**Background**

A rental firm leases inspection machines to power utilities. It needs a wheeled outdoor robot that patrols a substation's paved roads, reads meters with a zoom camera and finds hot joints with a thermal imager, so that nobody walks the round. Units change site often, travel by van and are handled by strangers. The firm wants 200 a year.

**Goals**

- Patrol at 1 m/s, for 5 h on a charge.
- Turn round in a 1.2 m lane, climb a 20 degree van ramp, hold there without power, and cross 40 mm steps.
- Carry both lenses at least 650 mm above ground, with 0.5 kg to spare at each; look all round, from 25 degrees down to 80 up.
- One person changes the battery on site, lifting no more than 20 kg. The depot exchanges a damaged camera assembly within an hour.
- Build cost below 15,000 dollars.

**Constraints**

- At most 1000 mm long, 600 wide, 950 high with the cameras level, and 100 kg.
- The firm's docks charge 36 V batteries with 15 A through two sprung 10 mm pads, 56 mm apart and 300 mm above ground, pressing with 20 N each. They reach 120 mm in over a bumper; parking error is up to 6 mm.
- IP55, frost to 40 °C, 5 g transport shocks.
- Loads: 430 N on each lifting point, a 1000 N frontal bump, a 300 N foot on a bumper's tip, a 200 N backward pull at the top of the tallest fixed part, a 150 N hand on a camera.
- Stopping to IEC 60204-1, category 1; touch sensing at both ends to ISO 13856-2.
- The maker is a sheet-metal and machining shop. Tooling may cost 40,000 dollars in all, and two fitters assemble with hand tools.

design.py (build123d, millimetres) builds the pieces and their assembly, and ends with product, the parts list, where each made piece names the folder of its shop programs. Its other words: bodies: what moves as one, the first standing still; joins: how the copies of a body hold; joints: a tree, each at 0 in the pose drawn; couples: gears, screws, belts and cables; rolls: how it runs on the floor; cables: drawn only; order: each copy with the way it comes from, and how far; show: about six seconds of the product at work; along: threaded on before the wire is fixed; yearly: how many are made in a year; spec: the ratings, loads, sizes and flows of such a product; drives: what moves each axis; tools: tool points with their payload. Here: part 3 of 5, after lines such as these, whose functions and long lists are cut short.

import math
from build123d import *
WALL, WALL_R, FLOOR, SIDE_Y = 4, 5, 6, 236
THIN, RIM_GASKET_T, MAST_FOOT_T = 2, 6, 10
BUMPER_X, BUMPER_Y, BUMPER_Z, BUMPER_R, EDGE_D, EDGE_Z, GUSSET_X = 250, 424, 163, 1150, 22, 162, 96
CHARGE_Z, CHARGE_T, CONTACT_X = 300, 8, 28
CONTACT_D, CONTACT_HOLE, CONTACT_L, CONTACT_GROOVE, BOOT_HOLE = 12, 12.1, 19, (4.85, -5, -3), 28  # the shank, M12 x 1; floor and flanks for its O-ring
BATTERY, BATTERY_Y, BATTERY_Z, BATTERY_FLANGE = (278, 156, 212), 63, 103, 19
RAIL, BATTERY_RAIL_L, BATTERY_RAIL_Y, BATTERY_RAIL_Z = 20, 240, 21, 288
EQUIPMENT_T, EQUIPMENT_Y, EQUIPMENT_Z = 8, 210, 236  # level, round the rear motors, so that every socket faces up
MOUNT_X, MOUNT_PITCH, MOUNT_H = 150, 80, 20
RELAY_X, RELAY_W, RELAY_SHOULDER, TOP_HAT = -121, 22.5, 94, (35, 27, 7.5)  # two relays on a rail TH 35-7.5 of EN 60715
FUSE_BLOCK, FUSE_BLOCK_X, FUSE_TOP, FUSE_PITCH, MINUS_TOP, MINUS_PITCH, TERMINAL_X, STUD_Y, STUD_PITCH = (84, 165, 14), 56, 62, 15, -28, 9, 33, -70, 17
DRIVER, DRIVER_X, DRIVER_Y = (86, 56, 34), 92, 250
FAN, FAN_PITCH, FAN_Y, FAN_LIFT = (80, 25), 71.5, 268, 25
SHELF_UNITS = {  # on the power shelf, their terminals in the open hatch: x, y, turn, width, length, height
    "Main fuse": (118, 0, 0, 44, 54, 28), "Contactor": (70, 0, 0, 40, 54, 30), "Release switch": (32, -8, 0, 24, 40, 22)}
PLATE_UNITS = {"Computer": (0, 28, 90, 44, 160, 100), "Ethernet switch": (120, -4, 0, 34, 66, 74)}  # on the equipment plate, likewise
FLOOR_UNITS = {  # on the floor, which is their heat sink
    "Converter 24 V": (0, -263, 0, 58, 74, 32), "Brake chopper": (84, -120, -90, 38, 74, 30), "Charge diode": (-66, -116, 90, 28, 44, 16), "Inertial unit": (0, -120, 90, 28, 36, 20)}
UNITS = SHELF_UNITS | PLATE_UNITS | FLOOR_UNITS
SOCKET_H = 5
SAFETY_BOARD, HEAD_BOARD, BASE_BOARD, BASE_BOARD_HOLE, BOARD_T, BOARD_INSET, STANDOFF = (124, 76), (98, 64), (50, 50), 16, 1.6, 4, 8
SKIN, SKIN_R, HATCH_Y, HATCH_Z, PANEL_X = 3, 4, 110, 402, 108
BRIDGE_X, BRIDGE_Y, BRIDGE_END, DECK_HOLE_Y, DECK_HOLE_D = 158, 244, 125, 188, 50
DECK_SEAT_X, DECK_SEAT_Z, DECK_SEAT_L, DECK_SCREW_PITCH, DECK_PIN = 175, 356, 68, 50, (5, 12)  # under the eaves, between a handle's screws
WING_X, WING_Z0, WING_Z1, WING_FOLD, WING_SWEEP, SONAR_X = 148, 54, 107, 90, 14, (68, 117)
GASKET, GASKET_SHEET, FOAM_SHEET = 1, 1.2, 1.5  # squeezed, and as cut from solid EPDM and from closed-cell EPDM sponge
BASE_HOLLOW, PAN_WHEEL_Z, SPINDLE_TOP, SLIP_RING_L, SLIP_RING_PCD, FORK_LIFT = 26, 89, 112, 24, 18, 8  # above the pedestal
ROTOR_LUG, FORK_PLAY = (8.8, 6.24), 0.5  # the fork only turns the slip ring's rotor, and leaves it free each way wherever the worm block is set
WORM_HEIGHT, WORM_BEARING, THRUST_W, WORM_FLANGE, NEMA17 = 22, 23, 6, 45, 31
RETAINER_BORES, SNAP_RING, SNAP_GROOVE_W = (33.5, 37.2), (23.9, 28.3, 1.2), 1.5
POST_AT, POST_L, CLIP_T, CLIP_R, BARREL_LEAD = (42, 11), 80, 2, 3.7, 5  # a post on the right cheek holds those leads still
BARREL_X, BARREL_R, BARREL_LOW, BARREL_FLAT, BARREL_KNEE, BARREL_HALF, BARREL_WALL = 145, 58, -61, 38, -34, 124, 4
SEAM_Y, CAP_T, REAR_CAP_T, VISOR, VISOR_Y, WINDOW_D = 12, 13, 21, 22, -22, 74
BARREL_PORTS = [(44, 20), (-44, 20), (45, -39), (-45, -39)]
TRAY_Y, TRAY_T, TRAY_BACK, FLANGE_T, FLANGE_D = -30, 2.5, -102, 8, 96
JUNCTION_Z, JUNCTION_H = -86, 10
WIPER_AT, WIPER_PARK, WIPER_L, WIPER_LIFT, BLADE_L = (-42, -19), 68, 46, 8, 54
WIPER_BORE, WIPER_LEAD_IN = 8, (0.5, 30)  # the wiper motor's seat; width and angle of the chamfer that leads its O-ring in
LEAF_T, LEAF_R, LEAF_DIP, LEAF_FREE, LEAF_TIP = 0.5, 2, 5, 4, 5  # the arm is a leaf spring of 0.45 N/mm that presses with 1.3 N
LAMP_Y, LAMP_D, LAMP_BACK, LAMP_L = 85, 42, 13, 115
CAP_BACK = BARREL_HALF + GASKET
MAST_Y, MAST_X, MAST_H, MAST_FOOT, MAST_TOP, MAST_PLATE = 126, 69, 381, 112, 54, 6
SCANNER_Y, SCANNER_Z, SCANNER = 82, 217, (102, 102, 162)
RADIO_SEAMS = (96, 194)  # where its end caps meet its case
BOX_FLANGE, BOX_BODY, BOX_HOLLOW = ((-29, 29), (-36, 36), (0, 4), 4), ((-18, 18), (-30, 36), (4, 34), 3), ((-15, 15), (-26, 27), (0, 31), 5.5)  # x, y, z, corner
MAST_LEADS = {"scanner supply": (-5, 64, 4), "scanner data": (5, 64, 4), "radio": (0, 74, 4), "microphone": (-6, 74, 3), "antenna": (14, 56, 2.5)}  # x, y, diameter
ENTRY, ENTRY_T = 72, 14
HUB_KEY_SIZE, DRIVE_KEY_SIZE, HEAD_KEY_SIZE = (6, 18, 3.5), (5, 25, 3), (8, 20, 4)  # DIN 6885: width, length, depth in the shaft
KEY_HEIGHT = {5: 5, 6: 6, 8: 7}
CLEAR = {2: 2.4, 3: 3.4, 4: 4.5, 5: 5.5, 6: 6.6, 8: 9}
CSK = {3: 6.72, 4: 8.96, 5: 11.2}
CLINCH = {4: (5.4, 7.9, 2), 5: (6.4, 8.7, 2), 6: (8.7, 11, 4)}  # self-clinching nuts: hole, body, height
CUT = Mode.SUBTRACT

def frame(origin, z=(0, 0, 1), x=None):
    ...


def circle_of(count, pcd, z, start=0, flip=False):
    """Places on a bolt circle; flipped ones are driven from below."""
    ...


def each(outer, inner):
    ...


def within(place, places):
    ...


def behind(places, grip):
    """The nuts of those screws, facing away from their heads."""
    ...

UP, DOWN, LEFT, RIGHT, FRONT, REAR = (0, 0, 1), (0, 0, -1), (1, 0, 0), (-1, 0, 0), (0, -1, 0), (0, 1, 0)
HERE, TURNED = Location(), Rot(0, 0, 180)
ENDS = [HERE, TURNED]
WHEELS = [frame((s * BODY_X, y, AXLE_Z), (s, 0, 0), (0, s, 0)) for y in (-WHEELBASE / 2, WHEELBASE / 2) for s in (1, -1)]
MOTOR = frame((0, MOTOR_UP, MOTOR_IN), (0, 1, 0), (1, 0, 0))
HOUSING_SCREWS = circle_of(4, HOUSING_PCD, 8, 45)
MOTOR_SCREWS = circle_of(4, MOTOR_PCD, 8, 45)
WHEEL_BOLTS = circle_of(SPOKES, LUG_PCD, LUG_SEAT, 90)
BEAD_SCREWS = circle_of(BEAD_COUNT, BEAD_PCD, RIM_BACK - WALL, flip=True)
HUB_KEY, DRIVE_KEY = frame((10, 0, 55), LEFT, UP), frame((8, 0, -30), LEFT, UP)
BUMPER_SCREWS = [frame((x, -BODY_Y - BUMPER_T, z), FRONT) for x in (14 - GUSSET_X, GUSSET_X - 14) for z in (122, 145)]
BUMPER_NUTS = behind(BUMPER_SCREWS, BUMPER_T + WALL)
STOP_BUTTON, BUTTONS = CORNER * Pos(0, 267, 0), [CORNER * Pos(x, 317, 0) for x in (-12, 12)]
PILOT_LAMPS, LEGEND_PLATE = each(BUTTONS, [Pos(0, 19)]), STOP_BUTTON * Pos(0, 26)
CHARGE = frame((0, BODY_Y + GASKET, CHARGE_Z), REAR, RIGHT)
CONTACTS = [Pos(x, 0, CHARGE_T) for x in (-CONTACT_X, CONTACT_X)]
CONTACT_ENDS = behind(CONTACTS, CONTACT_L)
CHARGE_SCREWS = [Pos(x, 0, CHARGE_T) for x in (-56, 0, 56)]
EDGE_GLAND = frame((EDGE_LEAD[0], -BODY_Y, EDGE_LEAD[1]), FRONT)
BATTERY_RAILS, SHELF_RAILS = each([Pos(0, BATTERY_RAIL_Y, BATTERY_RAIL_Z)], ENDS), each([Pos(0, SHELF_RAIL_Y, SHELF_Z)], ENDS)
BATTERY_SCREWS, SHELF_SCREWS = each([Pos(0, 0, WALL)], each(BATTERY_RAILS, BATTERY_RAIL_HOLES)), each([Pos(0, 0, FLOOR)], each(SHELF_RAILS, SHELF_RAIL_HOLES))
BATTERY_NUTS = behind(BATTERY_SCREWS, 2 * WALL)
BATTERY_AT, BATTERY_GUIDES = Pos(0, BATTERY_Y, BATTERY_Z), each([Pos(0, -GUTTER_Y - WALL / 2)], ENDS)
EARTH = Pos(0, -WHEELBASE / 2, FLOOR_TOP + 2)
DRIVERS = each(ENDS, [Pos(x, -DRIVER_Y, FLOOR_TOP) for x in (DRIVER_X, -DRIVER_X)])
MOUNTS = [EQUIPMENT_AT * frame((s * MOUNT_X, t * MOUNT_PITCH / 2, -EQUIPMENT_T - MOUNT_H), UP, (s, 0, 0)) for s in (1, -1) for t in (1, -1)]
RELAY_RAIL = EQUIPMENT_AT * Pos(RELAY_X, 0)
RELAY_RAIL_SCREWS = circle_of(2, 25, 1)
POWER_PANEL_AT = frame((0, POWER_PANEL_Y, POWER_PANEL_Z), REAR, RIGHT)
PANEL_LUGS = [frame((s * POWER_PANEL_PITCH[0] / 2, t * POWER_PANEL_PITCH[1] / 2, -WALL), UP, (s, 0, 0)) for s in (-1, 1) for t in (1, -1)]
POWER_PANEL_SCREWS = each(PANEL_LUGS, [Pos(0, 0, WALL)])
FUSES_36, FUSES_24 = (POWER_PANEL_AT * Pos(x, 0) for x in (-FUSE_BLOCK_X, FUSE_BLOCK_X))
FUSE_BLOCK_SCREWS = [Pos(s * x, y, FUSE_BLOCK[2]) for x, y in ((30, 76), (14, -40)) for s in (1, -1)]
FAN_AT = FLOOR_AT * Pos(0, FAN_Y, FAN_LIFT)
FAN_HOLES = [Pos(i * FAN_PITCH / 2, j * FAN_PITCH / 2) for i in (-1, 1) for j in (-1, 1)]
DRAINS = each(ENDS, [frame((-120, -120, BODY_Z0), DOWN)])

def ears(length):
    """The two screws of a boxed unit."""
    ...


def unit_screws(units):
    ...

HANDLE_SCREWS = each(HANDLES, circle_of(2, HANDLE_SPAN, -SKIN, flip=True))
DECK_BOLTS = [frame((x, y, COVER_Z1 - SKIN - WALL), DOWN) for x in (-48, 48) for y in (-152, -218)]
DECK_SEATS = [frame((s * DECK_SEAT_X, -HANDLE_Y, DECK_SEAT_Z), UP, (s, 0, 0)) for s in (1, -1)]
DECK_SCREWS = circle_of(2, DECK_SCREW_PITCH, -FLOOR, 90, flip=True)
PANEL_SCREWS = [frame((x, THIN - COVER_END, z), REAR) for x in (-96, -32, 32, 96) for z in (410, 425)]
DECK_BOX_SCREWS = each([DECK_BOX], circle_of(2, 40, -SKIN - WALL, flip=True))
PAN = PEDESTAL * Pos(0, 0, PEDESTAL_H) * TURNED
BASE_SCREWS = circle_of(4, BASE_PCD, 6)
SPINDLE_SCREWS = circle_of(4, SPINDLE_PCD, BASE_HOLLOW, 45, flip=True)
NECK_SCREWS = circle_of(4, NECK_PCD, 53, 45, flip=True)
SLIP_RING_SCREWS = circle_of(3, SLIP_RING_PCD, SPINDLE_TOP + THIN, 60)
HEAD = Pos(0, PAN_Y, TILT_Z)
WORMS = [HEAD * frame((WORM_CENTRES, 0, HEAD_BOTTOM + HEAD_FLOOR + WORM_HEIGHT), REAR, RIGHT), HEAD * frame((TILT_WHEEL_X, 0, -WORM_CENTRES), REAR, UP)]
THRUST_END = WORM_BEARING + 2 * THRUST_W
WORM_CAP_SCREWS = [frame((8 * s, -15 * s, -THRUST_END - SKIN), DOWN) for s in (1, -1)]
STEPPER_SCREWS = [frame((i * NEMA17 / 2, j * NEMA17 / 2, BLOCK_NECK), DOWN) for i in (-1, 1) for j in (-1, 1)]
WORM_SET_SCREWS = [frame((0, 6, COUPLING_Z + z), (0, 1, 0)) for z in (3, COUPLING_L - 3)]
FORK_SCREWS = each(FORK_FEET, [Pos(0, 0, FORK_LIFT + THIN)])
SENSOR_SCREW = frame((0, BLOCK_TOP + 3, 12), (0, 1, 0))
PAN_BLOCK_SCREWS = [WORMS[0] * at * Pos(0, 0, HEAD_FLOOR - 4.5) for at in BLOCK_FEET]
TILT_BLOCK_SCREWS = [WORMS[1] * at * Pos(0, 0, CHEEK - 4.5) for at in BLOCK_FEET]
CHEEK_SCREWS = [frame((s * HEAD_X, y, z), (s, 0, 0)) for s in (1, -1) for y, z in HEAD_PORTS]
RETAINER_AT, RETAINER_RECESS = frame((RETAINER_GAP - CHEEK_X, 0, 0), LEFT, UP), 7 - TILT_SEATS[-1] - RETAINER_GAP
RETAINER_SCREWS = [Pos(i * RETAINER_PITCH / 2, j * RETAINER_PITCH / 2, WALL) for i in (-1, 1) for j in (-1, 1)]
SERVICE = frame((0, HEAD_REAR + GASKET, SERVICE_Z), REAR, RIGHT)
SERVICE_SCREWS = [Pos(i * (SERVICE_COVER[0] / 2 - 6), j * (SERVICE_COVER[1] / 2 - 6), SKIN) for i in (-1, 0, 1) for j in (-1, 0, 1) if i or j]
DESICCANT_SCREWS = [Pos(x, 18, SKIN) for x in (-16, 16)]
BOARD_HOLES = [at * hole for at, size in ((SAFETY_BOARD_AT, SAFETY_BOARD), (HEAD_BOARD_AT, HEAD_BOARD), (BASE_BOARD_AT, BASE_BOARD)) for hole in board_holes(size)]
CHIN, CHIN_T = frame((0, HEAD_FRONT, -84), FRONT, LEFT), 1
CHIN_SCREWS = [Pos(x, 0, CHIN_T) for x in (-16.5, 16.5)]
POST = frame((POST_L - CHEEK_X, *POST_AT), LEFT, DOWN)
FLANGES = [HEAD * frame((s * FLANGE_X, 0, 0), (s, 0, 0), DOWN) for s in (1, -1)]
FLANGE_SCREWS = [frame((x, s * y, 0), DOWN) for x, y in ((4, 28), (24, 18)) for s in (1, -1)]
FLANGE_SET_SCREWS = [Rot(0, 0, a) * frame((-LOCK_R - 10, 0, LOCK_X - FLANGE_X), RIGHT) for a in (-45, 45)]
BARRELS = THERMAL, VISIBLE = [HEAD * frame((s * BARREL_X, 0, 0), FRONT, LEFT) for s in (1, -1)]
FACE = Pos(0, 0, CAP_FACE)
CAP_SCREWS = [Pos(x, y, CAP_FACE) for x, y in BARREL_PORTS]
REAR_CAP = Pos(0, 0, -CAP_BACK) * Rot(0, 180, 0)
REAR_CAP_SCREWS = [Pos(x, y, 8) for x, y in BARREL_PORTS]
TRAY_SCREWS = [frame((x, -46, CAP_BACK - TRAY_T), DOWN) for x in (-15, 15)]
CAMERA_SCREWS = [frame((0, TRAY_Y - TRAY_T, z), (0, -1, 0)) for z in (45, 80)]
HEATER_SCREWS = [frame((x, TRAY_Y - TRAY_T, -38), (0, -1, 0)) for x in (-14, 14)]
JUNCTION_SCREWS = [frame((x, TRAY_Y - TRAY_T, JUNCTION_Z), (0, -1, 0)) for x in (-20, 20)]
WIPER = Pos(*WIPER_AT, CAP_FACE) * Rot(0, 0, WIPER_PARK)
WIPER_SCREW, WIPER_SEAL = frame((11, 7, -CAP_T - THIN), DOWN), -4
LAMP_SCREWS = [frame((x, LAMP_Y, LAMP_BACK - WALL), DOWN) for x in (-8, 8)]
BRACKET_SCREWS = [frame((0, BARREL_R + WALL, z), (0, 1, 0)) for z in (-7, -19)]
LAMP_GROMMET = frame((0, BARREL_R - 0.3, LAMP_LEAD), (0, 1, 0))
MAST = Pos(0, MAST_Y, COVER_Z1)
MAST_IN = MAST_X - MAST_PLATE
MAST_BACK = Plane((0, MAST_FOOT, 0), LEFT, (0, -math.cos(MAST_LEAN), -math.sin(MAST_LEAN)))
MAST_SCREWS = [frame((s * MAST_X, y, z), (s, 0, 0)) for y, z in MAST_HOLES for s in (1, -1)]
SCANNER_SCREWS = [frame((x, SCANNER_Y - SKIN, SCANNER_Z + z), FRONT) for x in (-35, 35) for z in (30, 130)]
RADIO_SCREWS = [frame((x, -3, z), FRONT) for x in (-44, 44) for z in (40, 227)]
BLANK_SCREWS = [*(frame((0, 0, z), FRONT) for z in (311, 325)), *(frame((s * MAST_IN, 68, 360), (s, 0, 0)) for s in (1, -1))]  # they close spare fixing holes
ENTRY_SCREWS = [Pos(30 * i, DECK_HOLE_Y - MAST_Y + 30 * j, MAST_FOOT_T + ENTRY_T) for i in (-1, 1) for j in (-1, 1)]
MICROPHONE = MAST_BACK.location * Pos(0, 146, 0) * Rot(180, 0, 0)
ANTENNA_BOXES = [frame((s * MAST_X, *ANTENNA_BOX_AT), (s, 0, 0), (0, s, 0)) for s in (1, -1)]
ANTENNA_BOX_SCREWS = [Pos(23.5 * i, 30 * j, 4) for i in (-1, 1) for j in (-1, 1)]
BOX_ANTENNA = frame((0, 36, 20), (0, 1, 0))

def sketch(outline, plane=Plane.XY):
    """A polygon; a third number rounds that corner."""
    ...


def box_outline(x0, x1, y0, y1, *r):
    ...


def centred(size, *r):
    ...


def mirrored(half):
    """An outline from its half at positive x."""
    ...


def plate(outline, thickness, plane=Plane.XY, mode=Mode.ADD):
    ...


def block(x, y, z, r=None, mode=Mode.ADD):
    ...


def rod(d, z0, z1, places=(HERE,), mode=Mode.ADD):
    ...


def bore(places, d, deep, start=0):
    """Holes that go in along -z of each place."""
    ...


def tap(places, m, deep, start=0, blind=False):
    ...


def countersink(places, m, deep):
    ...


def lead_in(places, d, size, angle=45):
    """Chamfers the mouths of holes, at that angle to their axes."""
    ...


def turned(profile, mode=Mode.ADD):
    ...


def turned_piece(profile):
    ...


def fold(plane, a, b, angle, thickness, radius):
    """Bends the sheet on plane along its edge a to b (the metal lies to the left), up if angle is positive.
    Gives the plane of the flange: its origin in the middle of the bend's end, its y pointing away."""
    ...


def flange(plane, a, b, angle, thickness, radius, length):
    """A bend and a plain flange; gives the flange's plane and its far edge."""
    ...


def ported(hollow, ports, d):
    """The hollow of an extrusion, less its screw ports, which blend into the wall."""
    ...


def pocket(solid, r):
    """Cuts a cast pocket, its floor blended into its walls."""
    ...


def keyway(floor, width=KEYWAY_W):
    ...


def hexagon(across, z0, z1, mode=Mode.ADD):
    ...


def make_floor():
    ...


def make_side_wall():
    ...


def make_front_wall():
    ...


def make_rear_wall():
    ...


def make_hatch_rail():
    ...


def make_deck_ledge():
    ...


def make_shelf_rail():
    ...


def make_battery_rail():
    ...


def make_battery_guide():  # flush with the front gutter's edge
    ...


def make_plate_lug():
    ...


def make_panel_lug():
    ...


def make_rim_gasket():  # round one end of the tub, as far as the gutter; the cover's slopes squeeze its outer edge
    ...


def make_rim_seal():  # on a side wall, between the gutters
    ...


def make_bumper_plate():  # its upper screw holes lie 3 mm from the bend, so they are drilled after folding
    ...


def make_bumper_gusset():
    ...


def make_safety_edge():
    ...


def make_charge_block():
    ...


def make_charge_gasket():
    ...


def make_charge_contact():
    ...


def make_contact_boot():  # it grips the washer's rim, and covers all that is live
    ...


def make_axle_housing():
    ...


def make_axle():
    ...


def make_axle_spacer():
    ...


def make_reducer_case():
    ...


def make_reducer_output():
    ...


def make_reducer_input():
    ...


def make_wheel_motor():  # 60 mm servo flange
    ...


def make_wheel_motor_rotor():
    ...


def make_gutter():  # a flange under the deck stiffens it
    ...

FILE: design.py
def make_desiccant():
    with BuildPart() as p:
        block((-24, 24), (7, 29), (-16, 0), 2)
        tap(DESICCANT_SCREWS, 3, SKIN + 6)
    return p.part


def make_slip_ring():  # its five tails end in plugs of 11 across their corners, which pass the spindle's bore one after another
    with BuildPart() as p:
        rod(12.5, SPINDLE_TOP - SLIP_RING_L, SPINDLE_TOP)
        rod(23, SPINDLE_TOP, SPINDLE_TOP + THIN)
        rod(6.1, SPINDLE_TOP - SLIP_RING_L + 3, SPINDLE_TOP + THIN, mode=CUT)
        bore(SLIP_RING_SCREWS, CLEAR[2], THIN)
    return p.part


def make_slip_ring_rotor():
    x, y = (size / 2 for size in ROTOR_LUG)
    with BuildPart() as p:
        rod(6, SPINDLE_TOP - 20, SPINDLE_TOP + 2.1)
        rod(11, SPINDLE_TOP + 2.1, SPINDLE_TOP + 5)
        block((-x, x), (-y, y), (SPINDLE_TOP + 5, SPINDLE_TOP + 10))
    return p.part


# ---------------------------------------------------------------- barrels
def barrel_outline(inset=0, z=0):
    """Round above, with two bevels below."""
    lean = math.atan2(BARREL_R - BARREL_FLAT, BARREL_KNEE - BARREL_LOW)
    r, knee, flat = BARREL_R - inset, BARREL_KNEE + inset * math.tan(lean / 2), BARREL_FLAT - inset * math.tan(math.pi / 4 - lean / 2)
    with BuildSketch(Plane.XY.offset(z)) as s:
        with BuildLine():
            ThreePointArc((r, 0), (0, r), (-r, 0))
            Polyline((-r, 0), (-r, knee), (-flat, BARREL_LOW + inset), (flat, BARREL_LOW + inset), (r, knee), (r, 0))
        make_face()
    return s.sketch


def barrel_section(half):
    with BuildPart() as p:
        extrude(barrel_outline(), half, both=True)
        extrude(ported(barrel_outline(BARREL_WALL), [Pos(x, y) for x, y in BARREL_PORTS], 12.6), half, both=True, mode=CUT)
    return p.part


def barrel_profile():
    with BuildPart() as p:
        add(barrel_section(BARREL_HALF))
        for x in (-BARREL_R - 1, BARREL_R - 3):
            block((x, x + 4), (SEAM_Y - 1.5, SEAM_Y + 1.5), (-BARREL_HALF, BARREL_HALF), mode=CUT)
    return p.part


def barrel(k):
    hub = BARRELS[k].inverse() * FLANGES[k]
    with BuildPart() as p:
        add(barrel_profile())
        rod(32, 0, FLANGE_T + 22, [hub], CUT)
        tap(each([hub], FLANGE_SCREWS), 4, FLANGE_T + 6)
        tap(CAP_SCREWS, 4, 22, blind=True)
        tap(each([REAR_CAP], REAR_CAP_SCREWS), 4, 17, blind=True)
        if k:
            tap(BRACKET_SCREWS, 4, WALL + 6)
            bore([LAMP_GROMMET], 10, BARREL_WALL + 2, -1)
    return p.part


def make_thermal_barrel():
    return barrel(0)


def make_camera_barrel():
    return barrel(1)


def make_barrel_gasket():
    with BuildPart() as p:
        add(barrel_section(GASKET_SHEET / 2))
        rod(CLEAR[4], -1, 1, [Pos(x, y) for x, y in BARREL_PORTS], CUT)
    return p.part


def front_cap_casting(stock=0):
    """The face plate and its visor, which runs out above the lens."""
    with BuildPart() as p:
        extrude(barrel_outline(z=-CAP_T - stock), CAP_T + stock + VISOR, dir=UP)
        pocket(Solid.extrude(barrel_outline(3.5).face(), (0, 0, VISOR)), 1)
        plate([(-70, 0), (VISOR_Y, 0), (BARREL_R, VISOR), (BARREL_R, VISOR + 1), (-70, VISOR + 1)], 140, Plane.YZ.offset(-70), CUT)
        seat = Solid.make_cylinder(WINDOW_D / 2 - stock, 7 - stock, Plane.XY.offset(stock - 7))
        if stock:
            pocket(seat, stock)
        else:
            add(seat, mode=CUT)
        rod(60, -CAP_T - stock, 0, mode=CUT)
    return p.part


def front_cap(wiper):
    with BuildPart() as p:
        add(front_cap_casting())
        countersink(within(FACE, CAP_SCREWS), 4, CAP_T)
        tap(within(FACE, TRAY_SCREWS), 4, TRAY_T + 7, blind=True)
        if wiper:
            bore(within(FACE, [WIPER]), WIPER_BORE, CAP_T)
            lead_in(within(FACE, [WIPER * frame((0, 0, -CAP_T), DOWN)]), WIPER_BORE, *WIPER_LEAD_IN)
            tap(within(FACE, [WIPER * WIPER_SCREW]), 3, THIN + 7, blind=True)
    return p.part


def make_thermal_cap():
    return front_cap(wiper=False)


def make_camera_cap():
    return front_cap(wiper=True)


def rear_cap_casting(stock=0):
    with BuildPart() as p:
        loft([barrel_outline(0, -stock), barrel_outline(0, 9), barrel_outline(11, REAR_CAP_T)], ruled=True)
        revolve(sketch([(0, -stock - 1), (40, -stock - 1), (40, 0), (37, REAR_CAP_T - 5, 4), (0, REAR_CAP_T - 5)], Plane.XZ), Axis.Z, mode=CUT)
        for at in REAR_CAP_SCREWS:
            pocket(Solid.make_cylinder(5, REAR_CAP_T, Plane(at)), 1)
    return p.part


def make_rear_cap():
    with BuildPart() as p:
        add(rear_cap_casting())
        bore(REAR_CAP_SCREWS, CLEAR[4], 8)
    return p.part


def make_camera_tray():
    sheet, lip = Plane((0, TRAY_Y, 0), LEFT, (0, -1, 0)), CAP_BACK - TRAY_T - 3.5
    with BuildPart() as p:
        plate(mirrored([(47, TRAY_BACK, 4), (47, lip - 20, 4), (28, lip)]), TRAY_T, sheet)
        flange(sheet, (28, lip), (-28, lip), 90, TRAY_T, 3.5, 17)
        bore(TRAY_SCREWS, CLEAR[4], TRAY_T)
        bore([*CAMERA_SCREWS, *HEATER_SCREWS, *JUNCTION_SCREWS], CLEAR[3], TRAY_T)
    return p.part


LENS_HOOD = [(22, -19), (29, -19), (29, -7), (WINDOW_D / 2 - 0.2, -7), (WINDOW_D / 2 - 0.2, -5), (26, -5)]
WINDOW_RING = [(22, -7), (WINDOW_D / 2 - 0.2, -7), (WINDOW_D / 2 - 0.2, 0, 0.5), (25.1, 0), (25.1, -4), (22, -4)]


def make_lens_hood():
    return turned_piece(LENS_HOOD)


def make_window_ring():
    return turned_piece(WINDOW_RING)


def make_window(d, thickness):
    return turned_piece(box_outline(0, d / 2, -thickness, 0))


def make_zoom_camera():
    with BuildPart() as p:
        block((-26, 26), (TRAY_Y, 30), (22, 110), 4)
        turned([(0, 110), (23, 110), (23, 118), (19, 118), (17, 116), (0, 117)])
        block((-18, 18), (-6, 6), (18, 22))
        tap(CAMERA_SCREWS, 3, 9)
    return p.part


def make_thermal_core():
    with BuildPart() as p:
        block((-23, 23), (TRAY_Y, 23), (34, 90), 4)
        turned([(0, 90), (19, 90), (19, 98), (24, 100), (24, 126, 1), (20, 126), (18, 123), (0, 124)])
        block((-18, 18), (-6, 6), (30, 34))
        tap(CAMERA_SCREWS, 3, 9)
    return p.part


def make_heater():
    with BuildPart() as p:
        block((-20, 20), (TRAY_Y, TRAY_Y + 46), (-52, -24), 3)
        rod(36, -28, -24, [Pos(0, TRAY_Y + 26)], CUT)
        rod(16, -28, -25, [Pos(0, TRAY_Y + 26)])
        tap(HEATER_SCREWS, 3, 9)
    return p.part


def make_junction_block():  # a barrel's one lead plugs in here, behind the rear cap
    with BuildPart() as p:
        block((-34, 34), (TRAY_Y, TRAY_Y + JUNCTION_H), (JUNCTION_Z - 12, JUNCTION_Z + 12), 1)
        tap(JUNCTION_SCREWS, 3, 9)
    return p.part


def make_wiper_motor():  # its ear clocks the sweep to the window
    with BuildPart() as p:
        turned([(0, -52), (8, -52), (8, -CAP_T), (3.98, -CAP_T), (3.98, 0, 0.4), (0, 0)])
        turned(box_outline(3.2, 4, WIPER_SEAL - 0.7, WIPER_SEAL + 0.7), CUT)
        plate([(4, -3), (16, 4, 3), (13, 12, 3), (0, 6)], THIN, Plane.XY.offset(-CAP_T - THIN))
        rod(4.06, -25, 0, mode=CUT)
        bore([WIPER_SCREW], 3.1, THIN)
    return p.part


def make_wiper_shaft():
    with BuildPart() as p:
        turned([(0, -24.9), (2, -24.9), (2, WIPER_LIFT + LEAF_T - 0.05), (1.5, WIPER_LIFT + LEAF_T - 0.05), (1.5, WIPER_LIFT + 4, 0.3), (0, WIPER_LIFT + 4)])
        for y in (-2.5, 1.5):
            block((-3, 3), (y, y + 1), (WIPER_LIFT, WIPER_LIFT + 4), mode=CUT)
    return p.part


def make_wiper_arm():
    """A leaf that dips from the shaft to a clip in the middle of the blade."""
    sheet, dip = Plane.XY.offset(WIPER_LIFT), math.radians(LEAF_DIP)
    with BuildPart() as p:
        plate([(-5, -5, 4), (3, -5, 3), (7, -2.5), (7, 2.5), (3, 5, 3), (-5, 5, 4)], LEAF_T, sheet)
        leaf = flange(sheet, (7, -2.5), (7, 2.5), -LEAF_DIP, LEAF_T, LEAF_R, (WIPER_LIFT - LEAF_TIP - (2 * LEAF_R + LEAF_T) * (1 - math.cos(dip))) / math.sin(dip))
        flange(*leaf, LEAF_DIP, LEAF_T, LEAF_R, 8)
        block((-2.1, 2.1), (-1.55, 1.55), (0, 10), mode=CUT)
    return p.part


def make_wiper_blade():  # its lip is drawn 0.2 into the glass
    with BuildPart() as p:
        plate(mirrored([(0.4, -0.2), (1, 2.5), (2.5, 2.5), (2.5, LEAF_TIP - 1)]), BLADE_L, Plane.YZ.offset(WIPER_L - BLADE_L / 2))
        block((WIPER_L - 3, WIPER_L + 3), (-3.5, 3.5), (LEAF_TIP - 1, LEAF_TIP + LEAF_T + 1), 1)
        block((WIPER_L - 3, WIPER_L + 3), (-2.5, 2.5), (LEAF_TIP, LEAF_TIP + LEAF_T), mode=CUT)
    return p.part


def make_lamp():
    r = LAMP_D / 2
    with BuildPart() as p:
        turned([(0, 0), (15, 0), (r - 1, 16), (r - 1, LAMP_L - 22), (r, LAMP_L - 22), (r, LAMP_L, 0.8), (r - 2.5, LAMP_L), (r - 2.5, LAMP_L - 5), (0, LAMP_L - 5)])
        tap(within(Pos(0, LAMP_Y, LAMP_BACK), LAMP_SCREWS), 4, WALL + 8)
    return p.part

def make_lamp_lens():
    with BuildPart() as p:
        rod(LAMP_D - 5, LAMP_L - 5, LAMP_L - 1.5)
        with Locations(*circle_of(3, 18, LAMP_L - 1.5, 90)):
            Cone(3, 7, 2, align=(Align.CENTER, Align.CENTER, Align.MAX), mode=CUT)
    return p.part


def make_lamp_bracket():
    sheet, knee = Plane((0, BARREL_R, 0), RIGHT, (0, 1, 0)), LAMP_BACK - 2 * WALL
    with BuildPart() as p:
        plate([(-11, -26, 3), (11, -26, 3), (15, knee), (-15, knee)], WALL, sheet)
        flange(sheet, (15, knee), (-15, knee), 90, WALL, WALL, LAMP_Y + 7 - BARREL_R - 2 * WALL)
        bore([*LAMP_SCREWS, *BRACKET_SCREWS], CLEAR[4], WALL)
    return p.part


# ---------------------------------------------------------------- mast
MAST_SETBACK = SKIN_R + SKIN
MAST_WEB = MAST_IN - MAST_SETBACK


def make_mast_foot():
    x = MAST_IN - SKIN - 0.3
    with BuildPart() as p:
        block((-x, x), (SKIN, 102), (0, MAST_FOOT_T), 5)
        rod(DECK_HOLE_D + 8, 0, MAST_FOOT_T, [Pos(0, DECK_HOLE_Y - MAST_Y)], CUT)
        tap(within(MAST, each([TURNED], DECK_BOLTS)), 6, 20)
        tap(ENTRY_SCREWS, 4, ENTRY_T + MAST_FOOT_T)
    return p.part


def make_cable_seal():  # its halves close round the leads, plugs and all, and keep the mast's rain out of the chassis
    y = DECK_HOLE_Y - MAST_Y
    with BuildPart() as p:
        block((-ENTRY / 2, ENTRY / 2), (y - ENTRY / 2, y + ENTRY / 2), (MAST_FOOT_T, MAST_FOOT_T + ENTRY_T), 5)
        for x, y, d in MAST_LEADS.values():
            rod(d, MAST_FOOT_T, MAST_FOOT_T + ENTRY_T, [Pos(x, y)], CUT)
        bore(ENTRY_SCREWS, CLEAR[4], ENTRY_T)
    return p.part


def make_mast_front():
    sheet, top = Plane((0, 0, 0), RIGHT, REAR), MAST_H - MAST_SETBACK
    half, step = (top - 3) / 2, SCANNER_Z - 5
    with BuildPart() as p:
        plate(box_outline(-MAST_WEB, MAST_WEB, 0, top), SKIN, sheet)
        for s in (1, -1):
            side = fold(sheet, (s * MAST_WEB, half - s * half), (s * MAST_WEB, half + s * half), 90, SKIN, SKIN_R)
            plate([(s * (half - z), y) for z, y in ((0, 0), (0, 37), (step, 37), (step, 12), (2 * half, 12), (2 * half, 0))], SKIN, side)
        lid = fold(sheet, (MAST_WEB - 3, top), (3 - MAST_WEB, top), 90, SKIN, SKIN_R)
        plate(mirrored([(MAST_WEB - 3, 0), (MAST_WEB - 3, 2), (MAST_IN - 0.5, 2), (MAST_IN - 0.5, SCANNER_Y - MAST_SETBACK - 0.5)]), SKIN, lid)
        bore(MAST_SCREWS[:4], CLINCH[5][0], MAST_PLATE + SKIN)
        bore(RADIO_SCREWS, CLINCH[4][0], 3 + SKIN)
        bore([frame((0, 0, 120), FRONT)], 30, SKIN)
        tap(BLANK_SCREWS[:2], 4, SKIN)
    return p.part


def channel(sheet, z0, z1, depth):
    plate(box_outline(-MAST_WEB, MAST_WEB, z0, z1), SKIN, sheet)
    flange(sheet, (MAST_WEB, z0), (MAST_WEB, z1), 90, SKIN, SKIN_R, depth - MAST_SETBACK)
    flange(sheet, (-MAST_WEB, z1), (-MAST_WEB, z0), 90, SKIN, SKIN_R, depth - MAST_SETBACK)


def make_mast_back():
    with BuildPart() as p:
        channel(MAST_BACK, 5, SCANNER_Z, 28)
        bore(MAST_SCREWS[4:8], CLINCH[5][0], MAST_PLATE + SKIN)
        bore([MICROPHONE], 16, SKIN)  # M16 x 1
    return p.part


def make_scanner_bracket():
    with BuildPart() as p:
        channel(Plane((0, SCANNER_Y, 0), LEFT, FRONT), SCANNER_Z, MAST_H - 4, 60)
        bore(MAST_SCREWS[8:], CLINCH[5][0], MAST_PLATE + SKIN)
        bore(SCANNER_SCREWS, CLEAR[5], SKIN)
        tap(BLANK_SCREWS[2:], 4, SKIN)
        bore([frame((0, SCANNER_Y, SCANNER_Z + 40), REAR)], 24, SKIN)
    return p.part


def make_mast_side():
    with BuildPart() as p:
        plate([(0, 0), (MAST_FOOT, 0), (MAST_TOP, MAST_H, 3), (0, MAST_H, 3)], MAST_PLATE, Plane.YZ.offset(MAST_IN))
        bore(MAST_SCREWS[::2], CLEAR[5], MAST_PLATE)
        tap(each(ANTENNA_BOXES[:1], ANTENNA_BOX_SCREWS), 4, 4 + MAST_PLATE)
        bore(ANTENNA_BOXES[:1], 10, MAST_PLATE)
    return p.part


def make_antenna_box():
    with BuildPart() as p:
        block(*BOX_FLANGE)
        block(*BOX_BODY)
        block(*BOX_HOLLOW, CUT)
        bore(ANTENNA_BOX_SCREWS, CLEAR[4], 4)
        bore([BOX_ANTENNA], 10, 10)
    return p.part


def make_antenna():
    return turned_piece([(0, -12), (5, -12), (5, 0), (11, 0), (11, 5), (6, 12), (4, 20), (3.5, 45), (1.5, 48), (1.5, 110), (3, 112), (3, 126), (1.5, 128), (1.5, 186), (2.5, 188), (2.5, 194, 1), (0, 194)])


SCANNER_OUTLINE = mirrored([(SCANNER[0] / 2, 0, 4), (SCANNER[0] / 2, SCANNER[1], 44)])
SCANNER_SIDE = Plane.YZ.offset(-SCANNER[0])
SCANNER_HOOD, SCANNER_SLOT = box_outline(10, 140, 62, 151, 24), box_outline(24, 140, 78, 126, 14)  # seen from the side


def make_scanner():
    with BuildPart() as p:
        plate(SCANNER_OUTLINE, SCANNER[2])
        fillet(p.edges().group_by(Axis.Z)[0] + p.edges().group_by(Axis.Z)[-1], 3)
        plate(SCANNER_HOOD, 2 * SCANNER[0], SCANNER_SIDE, CUT)
        tap(within(Pos(0, SCANNER_Y, SCANNER_Z), SCANNER_SCREWS), 5, SKIN + 8)
    return p.part


def make_scanner_window():
    low, high = SCANNER_SLOT[0][1], SCANNER_SLOT[2][1]
    with BuildPart() as p:
        plate(SCANNER_OUTLINE, SCANNER[2])
        plate(SCANNER_HOOD, 2 * SCANNER[0], SCANNER_SIDE, Mode.INTERSECT)
        plate(SCANNER_SLOT, 2 * SCANNER[0], SCANNER_SIDE, CUT)
        with Locations((0, 54, low)):
            Cone(42, 34, high - low, align=(Align.CENTER, Align.CENTER, Align.MIN))
    return p.part


def make_radio():
    with BuildPart() as p:
        block((-54, 54), (-3, 0), (33, 234))
        block((-38, 38), (-42, -3), (47, 82), 6)
        block((-52, 52), (-52, -3), (82, 198), 8)
        block((-54, 54), (-56, -3), (198, 214), 8)
        block((-56, 56), (-61, -3), (214, 220), 8)
        for z in RADIO_SEAMS:
            block((-53, 53), (-53, -3), (z, z + 1.5), mode=CUT)
            block((-51, 51), (-51, -3), (z, z + 1.5), 7)
        bore(RADIO_SCREWS, CLEAR[4], 3)
    return p.part


def make_microphone():
    with BuildPart() as p:
        turned([(0, -10), (8, -10), (8, 0), (24, 0), (24, 9), (0, 9)])
    return p.part


def make_microphone_dome():
    with BuildPart() as p:
        revolve(sketch([(0, 9), (23, 9), (23, 32, 20), (0, 32)], Plane.XZ), Axis.Z)
    return p.part


# ---------------------------------------------------------------- standard parts and small units
def make_screw(kind, d, length):
    with BuildPart() as p:
        shank = [(0, -length), (d / 2, -length, 0.1 * d)]
        if kind == "ISO4762":
            r, top, key = {2: 1.9, 3: 2.75, 4: 3.5, 5: 4.25, 6: 5, 8: 6.5}[d], d, {2: 1.5, 3: 2.5, 4: 3, 5: 4, 6: 5, 8: 6}[d]
            turned([*shank, (d / 2, 0), (r, 0), (r, top, 0.1 * d), (0, top)])
        elif kind == "ISO7380":
            r, top, key = {3: 2.85, 4: 3.8, 5: 4.75, 6: 5.25}[d], 0.55 * d, {3: 2, 4: 2.5, 5: 3, 6: 4}[d]
            turned([*shank, (d / 2, 0), (r, 0), (r, 0.08 * d), (0.8 * r, 0.33 * d), (0.45 * r, top), (0, top)])
        elif kind == "ISO10642":
            top, key = 0, {3: 2, 4: 2.5, 5: 3}[d]
            turned([*shank, (d / 2, (d - CSK[d]) / 2), (CSK[d] / 2, 0), (0, 0)])
        elif kind == "ISO4028":
            top, key = 0, d / 2
            turned([(0, -length), (5 * d / 16, -length), (5 * d / 16, d / 2 - length), (d / 2, d / 2 - length, 0.1 * d), (d / 2, 0), (0, 0)])
        else:
            top, key = 0, d / 2
            turned([*shank, (d / 2, 0), (0, 0)])
        hexagon(key, top - 0.4 * d, top, CUT)
    return p.part


def make_nut(d, across, high, collar=0):
    with BuildPart() as p:
        hexagon(across, 0, high)
        if collar:
            rod(0.9 * across, high, high + collar)
        rod(d, 0, high + collar, mode=CUT)
    return p.part


def make_locknut(d, outside, high):
    with BuildPart() as p:
        turned([(d / 2, 0), (outside / 2 - 3, 0), (outside / 2, 2), (outside / 2, high), (d / 2, high)])
        with Locations(*circle_of(4, outside, high / 2)):
            Box(4, 4, high, mode=CUT)
    return p.part


def make_ring(inside, outside, width):
    return turned_piece([(inside / 2, 0, 0.3), (outside / 2, 0, 0.3), (outside / 2, width, 0.3), (inside / 2, width, 0.3)])


def make_snap_ring():
    with BuildPart() as p:
        turned(box_outline(SNAP_RING[0] / 2, SNAP_RING[1] / 2, 0, SNAP_RING[2]))
        keyway(SNAP_RING[1], 2)
    return p.part


def make_insert():
    return turned_piece(box_outline(2, 2.5, -8, 0))


def make_grommet(panel, lead=2.5):
    """A sleeve 3% over its hole, with one flange; it is slit to take a lead with its plugs, and the hole closes it round that lead."""
    return turned_piece([(lead / 2, -panel - 1.5), (5.15, -panel - 1.5, 1), (5.15, 0), (7, 0), (7, 1.5), (lead / 2, 1.5)])


def make_deck_sleeve():
    """It lines the deck's cable hole; its collar dams the water that creeps under pedestal or mast."""
    r, low = DECK_HOLE_D / 2, -SKIN - WALL - 1.5
    return turned_piece([(r - 3, low), (r + 0.4, low, 1), (r + 0.4, 0), (r + 3, 0), (r + 3, 8), (r - 3, 8)])


def lug_barrel(m):
    return Pos(0, 2 * m - 1)


def make_lug(m):
    with BuildPart() as p:
        rod(2 * m, 0, 1)
        block((-2, 2), (0, 2 * m - 1), (0, 1))
        rod(5, 0, 9, [lug_barrel(m)])
        rod(m + 0.4, 0, 1, mode=CUT)
    return p.part


def make_o_ring(bore_d, cord):
    with BuildPart() as p:
        Torus((bore_d + cord) / 2, cord / 2)
    return p.part


def make_clinch_nut(m):
    hole, body, high = CLINCH[m]
    return turned_piece([(m / 2, -0.9), (hole / 2, -0.9), (hole / 2, 0), (body / 2, 0), (body / 2, high), (m / 2, high)])


def make_pin(d, length):  # a grooved pin's ridges, which stand 0.25 over its diameter, are left off
    return turned_piece([(0, 0), (d / 2, 0, 0.4), (d / 2, length, 0.4), (0, length)])


def make_key(width, length, depth):
    with BuildPart() as p:
        with BuildSketch(Plane.XY.offset(-depth)):
            SlotOverall(length, width)
        extrude(amount=KEY_HEIGHT[width])
    return p.part


def make_standoff(m, length):
    with BuildPart() as p:
        hexagon({3: 5.5, 4: 7}[m], -length, 0)
        rod(m, -length - 6, -length)
        tap([HERE], m, 2 * m)
    return p.part


def make_rubber_mount():
    return turned_piece([(0, -6), (2, -6), (2, 0), (7.5, 0), (7.5, MOUNT_H), (2, MOUNT_H), (2, MOUNT_H - 6), (0, MOUNT_H - 6)])


def make_gland():
    with BuildPart() as p:
        hexagon(11, 0, 3)
        turned([(2, -5), (4, -5), (4, 0), (5, 0), (5, 11, 1.5), (2, 11)])
        rod(4, -5, 11, mode=CUT)
    return p.part


def make_stop_button():
    return turned_piece([(0, -42), (10, -42), (10, -14), (11, -14), (11, 0), (14.5, 0), (14.5, 10), (10, 10), (10, 18), (19, 19), (19, 28), (16, 31), (0, 33)])


def make_push_button():
    return turned_piece([(0, -28), (7, -28), (7, -12), (8, -12), (8, 0), (10, 0), (10, 2.5, 1), (6.5, 2.5), (6.5, 4, 0.5), (0, 4)])


def make_pilot_lamp():
    return turned_piece([(0, -12), (2.5, -12), (2.5, 0), (3.5, 0), (3.5, 2, 1), (0, 2)])


def make_blank_plate(width, height):
    with BuildPart() as p:
        plate(centred((width, height), 1.5), 0.8)
    return p.part


def make_sonar():
    return turned_piece([(0, -26), (9, -26), (9, 0), (12.5, 0), (12.5, 2, 0.8), (8, 2), (8, -3), (0, -3)])


def make_sonar_face():
    return turned_piece(box_outline(0, 8, -3, 2))


def make_fan():  # with a finger guard on each face
    side, high = FAN
    with BuildPart() as p:
        plate(centred((side, side), 4), high)
        rod(side - 4, 0, high, mode=CUT)
        with Locations((0, 0, 0.75), (0, 0, high - 0.75)):
            with GridLocations(0, 8, 1, 9):
                Box(side - 2, 1.5, 1.5)
        rod(30, 0, high - 3)
        with Locations(*[at * Rot(35, 0, 0) for at in circle_of(7, 48, high / 2)]):
            Box(24, 12, 1)
        rod(CLEAR[4], 0, high, FAN_HOLES, CUT)
    return p.part


def make_drain_plug():
    with BuildPart() as p:
        hexagon(17, 0, 5)
        rod(12, -FLOOR, 0)
        rod(7, -FLOOR, 3, mode=CUT)
    return p.part


def make_battery():  # its sockets and straps lie flush in its top
    x, y, z = BATTERY[0] / 2, BATTERY[1] / 2, BATTERY_RAIL_Z - BATTERY_Z
    with BuildPart() as p:
        block((-x, x), (-y, y), (0, BATTERY[2]), 6)
        chamfer(p.edges().group_by(Axis.Z)[0], 4)
        block((-x - BATTERY_FLANGE, x + BATTERY_FLANGE), (-y, y), (z, z + WALL), 4)
        bore(within(BATTERY_AT, BATTERY_SCREWS), 6.5, WALL)
    return p.part


def make_unit(width, length, high, fins=0):  # a boxed unit with screw ears and a field of keyed sockets
    with BuildPart() as p:
        block((-width / 2, width / 2), (-length / 2, length / 2), (0, high), 3)
        block((-8, 8), (-length / 2 - 10, length / 2 + 10), (0, 2), 3)
        block((3 - width / 2, width / 2 - 3), (3 if fins else 3 - length / 2, length / 2 - 3), (high, high + SOCKET_H), 1)
        if fins:
            with Locations((0, -length / 4, high)):
                with GridLocations(width / (fins + 1), 0, fins, 1):
                    Box(width / (fins + 1) - 2, length / 2, 12, mode=CUT)
        bore(ears(length), CLEAR[4], 2)
    return p.part


def make_computer():  # it stands on edge, its sockets up and its fins in the fan's stream
    width, length, high = UNITS["Computer"][3:]
    with BuildPart() as p:
        add(make_unit(width, length, high))
        with Locations((width / 2, 0, high / 2)):
            with GridLocations(0, 8, 1, 19):
                Box(12, 2, high)
    return p.part


def make_relay_rail():
    wide, hat, high = TOP_HAT[0] / 2, TOP_HAT[1] / 2, TOP_HAT[2]
    with BuildPart() as p:
        plate(mirrored([(hat, 0), (hat, high - 1), (wide, high - 1), (wide, high), (hat - 1, high), (hat - 1, 1)]), 2 * RELAY_W, Plane.YZ.offset(-RELAY_W))
        bore(RELAY_RAIL_SCREWS, CLEAR[4], 1)
    return p.part


def make_relay():  # two catches snap over the rail; its terminals plug in from above, on its shoulders
    wide, high = TOP_HAT[0] / 2, TOP_HAT[2]
    foot = [(wide - 1, high), (wide - 1, 20), (wide, 20), (wide, high - 1), (wide - 0.7, high - 1), (wide + 0.5, 3), (wide + 1.5, 3), (wide + 1.5, 20), (wide + 3, 20), (wide + 3, 3), (49.5, 3)]
    with BuildPart() as p:
        plate(mirrored([*foot, (49.5, RELAY_SHOULDER, 2), (22, RELAY_SHOULDER), (22, 114, 2)]), RELAY_W, Plane.YZ.offset(-RELAY_W / 2))
    return p.part


def make_fuse_block():  # two buses of six blade fuses, a minus bus of twelve screws, and a stud for each bus
    high = FUSE_BLOCK[2]
    fuses, minus = ([top - k * pitch for k in range(6)] for top, pitch in ((FUSE_TOP, FUSE_PITCH), (MINUS_TOP, MINUS_PITCH)))
    with BuildPart() as p:
        plate(centred(FUSE_BLOCK, 6), high)
        block((-24, 24), (fuses[-1] - 8, FUSE_TOP + 8), (high, 28), 3)
        with Locations(*[(x, y, 32) for x in (-11, 11) for y in fuses]):
            Box(19, 5, 8)
        rod(7, high, high + 4, [Pos(x, y) for x in (-TERMINAL_X, TERMINAL_X) for y in fuses + minus])
        rod(10, high, high + 12, [Pos(k * STUD_PITCH, STUD_Y) for k in (-1, 0, 1)])
        bore(FUSE_BLOCK_SCREWS, CLEAR[4], high)
    return p.part


# ---------------------------------------------------------------- fasteners: the standard, and the place of each copy
# Screws, set screws and locknuts go in with medium threadlocker, which also seals the threads that pierce an outer wall. Screws through a plain hole
# in an outer wall have a sealing coat under the head. Neither is drawn
SCREWS = {
    "Housing screw": ("ISO4762 M6x25", each(WHEELS, HOUSING_SCREWS)),
    "Motor screw": ("ISO4762 M5x16", each(WHEELS, each([MOTOR], MOTOR_SCREWS))),
    "Wheel bolt": ("ISO4762 M8x20", each(WHEELS, WHEEL_BOLTS)),
    "Bead screw": ("ISO7380 M4x12", each(WHEELS, BEAD_SCREWS)),
    "Bumper screw": ("ISO4762 M6x16", each(ENDS, BUMPER_SCREWS)),
    "Charge block screw": ("ISO10642 M4x14", each([CHARGE], CHARGE_SCREWS)),
    "Lug screw": ("ISO4762 M5x10", each([CHARGE], each(CONTACT_ENDS, [Pos(0, 0, 2.2)]))),
    "Driver screw": ("ISO4762 M4x8", each(DRIVERS, ears(DRIVER[1]))),
    "Shelf screw": ("ISO4762 M4x10", SHELF_SCREWS),
    "Shelf unit screw": ("ISO4762 M4x8", unit_screws(SHELF_UNITS)),
    "Battery screw": ("ISO7380 M5x12", BATTERY_SCREWS),
    "Earth screw": ("ISO4762 M6x8", [EARTH]),
    "Unit screw": ("ISO4762 M4x10", unit_screws(PLATE_UNITS)),
    "Floor unit screw": ("ISO4762 M4x8", unit_screws(FLOOR_UNITS)),
    "Relay rail screw": ("ISO7380 M4x10", each([RELAY_RAIL], RELAY_RAIL_SCREWS)),
    "Fuse block screw": ("ISO4762 M4x20", each([FUSES_36, FUSES_24], FUSE_BLOCK_SCREWS)),
    "Power panel screw": ("ISO7380 M4x10", each([POWER_PANEL_AT], POWER_PANEL_SCREWS)),
    "Board screw": ("ISO7380 M3x6", each(BOARD_HOLES, [Pos(0, 0, BOARD_T)])),
    "Plate screw": ("ISO7380 M4x12", [at * Pos(0, 0, MOUNT_H + EQUIPMENT_T) for at in MOUNTS]),
    "Fan screw": ("ISO7380 M4x30", each([FAN_AT * Pos(0, 0, FAN[1])], FAN_HOLES)),
    "Panel screw": ("ISO10642 M3x6", each(ENDS, PANEL_SCREWS)),
    "Handle screw": ("ISO7380 M5x10", each(ENDS, HANDLE_SCREWS)),
    "Deck bolt": ("ISO4762 M6x14", each(ENDS, DECK_BOLTS)),
    "Deck screw": ("ISO7380 M6x16", each(ENDS, each(DECK_SEATS, DECK_SCREWS))),
    "Deck box screw": ("ISO7380 M4x16", DECK_BOX_SCREWS),
    "Base screw": ("ISO4762 M6x14", each([PAN], BASE_SCREWS)),
    "Spindle screw": ("ISO4762 M5x20", each([PAN], SPINDLE_SCREWS)),
    "Neck screw": ("ISO10642 M4x12", each([PAN], NECK_SCREWS)),
    "Worm cap screw": ("ISO4762 M3x10", each(WORMS, WORM_CAP_SCREWS)),
    "Stepper screw": ("ISO4762 M3x10", each(WORMS, STEPPER_SCREWS)),
    "Worm set screw": ("ISO4026 M3x4", each(WORMS, WORM_SET_SCREWS)),
    "Sensor screw": ("ISO4762 M3x8", each(WORMS, [SENSOR_SCREW])),
    "Slip ring screw": ("ISO4762 M2x5", each([PAN], SLIP_RING_SCREWS)),
    "Fork screw": ("ISO7380 M3x14", each(WORMS[:1], FORK_SCREWS)),
    "Retainer screw": ("ISO10642 M3x10", each([HEAD * RETAINER_AT], RETAINER_SCREWS)),
    "Clip screw": ("ISO7380 M4x10", [HEAD * POST * Pos(0, 0, 2 * CLIP_T)]),
    "Pan block screw": ("ISO4762 M4x10", PAN_BLOCK_SCREWS),
    "Tilt block screw": ("ISO4762 M4x14", TILT_BLOCK_SCREWS),
    "Cheek screw": ("ISO10642 M4x20", each([HEAD], CHEEK_SCREWS)),
    "Chin screw": ("ISO7380 M3x6", each([HEAD * CHIN], CHIN_SCREWS)),
    "Service screw": ("ISO7380 M3x8", each([HEAD * SERVICE], SERVICE_SCREWS)),
    "Desiccant screw": ("ISO7380 M3x8", each([HEAD * SERVICE], DESICCANT_SCREWS)),
    "Flange screw": ("ISO10642 M4x12", each(FLANGES, FLANGE_SCREWS)),
    "Flange set screw": ("ISO4028 M4x10", each(FLANGES, FLANGE_SET_SCREWS)),
    "Cap screw": ("ISO10642 M4x20", each(BARRELS, CAP_SCREWS)),
    "Rear cap screw": ("ISO4762 M4x16", each(BARRELS, each([REAR_CAP], REAR_CAP_SCREWS))),
    "Tray screw": ("ISO4762 M4x8", each(BARRELS, TRAY_SCREWS)),
    "Camera screw": ("ISO7380 M3x8", each(BARRELS, [*CAMERA_SCREWS, *HEATER_SCREWS, *JUNCTION_SCREWS])),
    "Wiper screw": ("ISO4762 M3x8", [VISIBLE * WIPER * WIPER_SCREW]),
    "Lamp screw": ("ISO7380 M4x10", each([VISIBLE], LAMP_SCREWS)),
    "Lamp bracket screw": ("ISO7380 M4x8", each([VISIBLE], BRACKET_SCREWS)),
    "Mast screw": ("ISO7380 M5x12", each([MAST], MAST_SCREWS)),
    "Blank screw": ("ISO7380 M4x6", each([MAST], BLANK_SCREWS)),
    "Cable seal screw": ("ISO4762 M4x20", each([MAST], ENTRY_SCREWS)),
    "Scanner screw": ("ISO4762 M5x10", each([MAST], SCANNER_SCREWS)),
    "Radio screw": ("ISO7380 M4x8", each([MAST], RADIO_SCREWS)),
    "Antenna box screw": ("ISO7380 M4x8", each([MAST], each(ANTENNA_BOXES, ANTENNA_BOX_SCREWS))),
}


def placed(piece, *places):
    """Copies of a piece at every combination of the given places, outermost first."""
    combined = [HERE]
    for level in places:
        combined = each(combined, level if isinstance(level, list) else [level])
    return [at * piece for at in combined]


def screws(name):
    standard, places = SCREWS[name]
    kind, size = standard.split(" M")
    return placed(make_screw(kind, *map(int, size.split("x"))), places)


def lifted(*heights):
    return [Pos(0, 0, z) for z in heights]


AXLE_BEARINGS, PAN_BEARINGS, THRUST_BEARINGS = lifted(-5, 22), lifted(55, 69), lifted(THRUST_W - THRUST_END, -THRUST_END)
BEHIND_WALL = Pos(0, 0, -WALL) * Rot(180, 0, 0)
WING_PLATES = [Pos(0, 0, z) * Rot(0, turn, 0) for turn in (0, 180) for z in (WING_Z0 + SKIN / 2, WING_Z1 - SKIN / 2)]

if __name__ == "__main__":
    assembly = Compound(children=[
        HERE * make_floor(),  # Floor-1
        *placed(make_side_wall(), ENDS),  # Side wall
        HERE * make_front_wall(),  # Front wall-1
        TURNED * make_rear_wall(),  # Rear wall-1
        *placed(make_hatch_rail(), ENDS),  # Hatch rail
        *placed(make_shelf_rail(), SHELF_RAILS),  # Shelf rail
        *placed(make_battery_rail(), BATTERY_RAILS),  # Battery rail
        *placed(make_clinch_nut(5), BATTERY_NUTS),  # Battery nut
        *placed(make_battery_guide(), BATTERY_GUIDES),  # Battery guide
        *placed(make_plate_lug(), MOUNTS),  # Plate lug
        *placed(make_panel_lug(), POWER_PANEL_AT, PANEL_LUGS),  # Panel lug
        *placed(make_deck_ledge(), ENDS, DECK_SEATS),  # Deck ledge
        *placed(make_pin(*DECK_PIN), ENDS, DECK_SEATS, lifted(-FLOOR)),  # Deck pin
        *placed(make_gutter(), ENDS),  # Gutter
        *placed(make_rim_gasket(), ENDS),  # Rim gasket
        *placed(make_rim_seal(), ENDS),  # Rim seal
        FAN_AT * make_fan(),  # Fan-1
        *placed(make_standoff(4, FAN_LIFT), FAN_AT, FAN_HOLES),  # Fan standoff
        *screws("Fan screw"),  # Fan screw
        *placed(make_drain_plug(), DRAINS),  # Drain plug
        *placed(make_clinch_nut(6), ENDS, BUMPER_NUTS),  # Bumper nut
        *placed(make_bumper_plate(), ENDS),  # Bumper plate
        *placed(make_bumper_gusset(), ENDS, [Pos(GUSSET_X, 0), Pos(-GUSSET_X, 0)]),  # Bumper gusset
        *placed(make_safety_edge(), ENDS),  # Safety edge
        *screws("Bumper screw"),  # Bumper screw
        *placed(make_gland(), ENDS, EDGE_GLAND),  # Gland
        CHARGE * make_charge_block(),  # Charge block-1
        CHARGE * make_charge_gasket(),  # Charge gasket-1
        *placed(make_charge_contact(), CHARGE, CONTACTS),  # Charge contact
        *placed(make_o_ring(9.5, 1.5), CHARGE, CONTACTS, lifted(sum(CONTACT_GROOVE[1:]) / 2)),  # Contact O-ring
        *placed(make_ring(13, 24, 2.5), CHARGE, behind(CONTACTS, CHARGE_T)),  # Contact washer
        *placed(make_nut(CONTACT_D, 18, 6), CHARGE, behind(CONTACTS, CHARGE_T + 2.5)),  # Contact nut
        *placed(make_lug(5), CHARGE, CONTACT_ENDS),  # Charge lug
        *placed(make_ring(5.3, 11, 1.2), CHARGE, CONTACT_ENDS, lifted(1)),  # Lug washer
        *screws("Lug screw"),  # Lug screw

        *placed(make_contact_boot(), CHARGE, CONTACT_ENDS),  # Contact boot
        *screws("Charge block screw"),  # Charge block screw
        STOP_BUTTON * make_stop_button(),  # Stop button-1
        STOP_BUTTON * BEHIND_WALL * make_locknut(22, 30, 5),  # Stop button nut-1
        *placed(make_push_button(), BUTTONS),  # Push button
        *placed(make_nut(16, 19, 3), BUTTONS, BEHIND_WALL, Rot(0, 0, 30)),  # Push button nut
        *placed(make_pilot_lamp(), PILOT_LAMPS),  # Pilot lamp
        LEGEND_PLATE * make_blank_plate(40, 12),  # Legend plate-1

        *placed(make_axle_housing(), WHEELS),  # Axle housing
        *placed(make_o_ring(85, 2), WHEELS, Pos(0, 0, 0.75)),  # Housing O-ring
        *placed(make_ring(20, 28.6, 14), WHEELS, AXLE_BEARINGS),  # Axle bearing inner
        *placed(make_ring(29.2, 47, 14), WHEELS, AXLE_BEARINGS),  # Axle bearing outer
        *placed(make_ring(28, 47, 5), WHEELS, Pos(0, 0, 37)),  # Axle seal
        *placed(make_axle(), WHEELS),  # Axle
        *placed(make_axle_spacer(), WHEELS),  # Axle spacer
        *placed(make_locknut(20, 32, 6), WHEELS, Pos(0, 0, -5) * Rot(180, 0, 0)),  # Axle locknut
        *placed(make_key(*DRIVE_KEY_SIZE), WHEELS, DRIVE_KEY),  # Drive key
        *placed(make_reducer_case(), WHEELS),  # Reducer case
        *placed(make_reducer_output(), WHEELS),  # Reducer output
        *placed(make_reducer_input(), WHEELS, MOTOR),  # Reducer input
        *placed(make_wheel_motor(), WHEELS, MOTOR),  # Wheel motor
        *placed(make_wheel_motor_rotor(), WHEELS, MOTOR),  # Wheel motor rotor
        *screws("Motor screw"),  # Motor screw
        *screws("Housing screw"),  # Housing screw
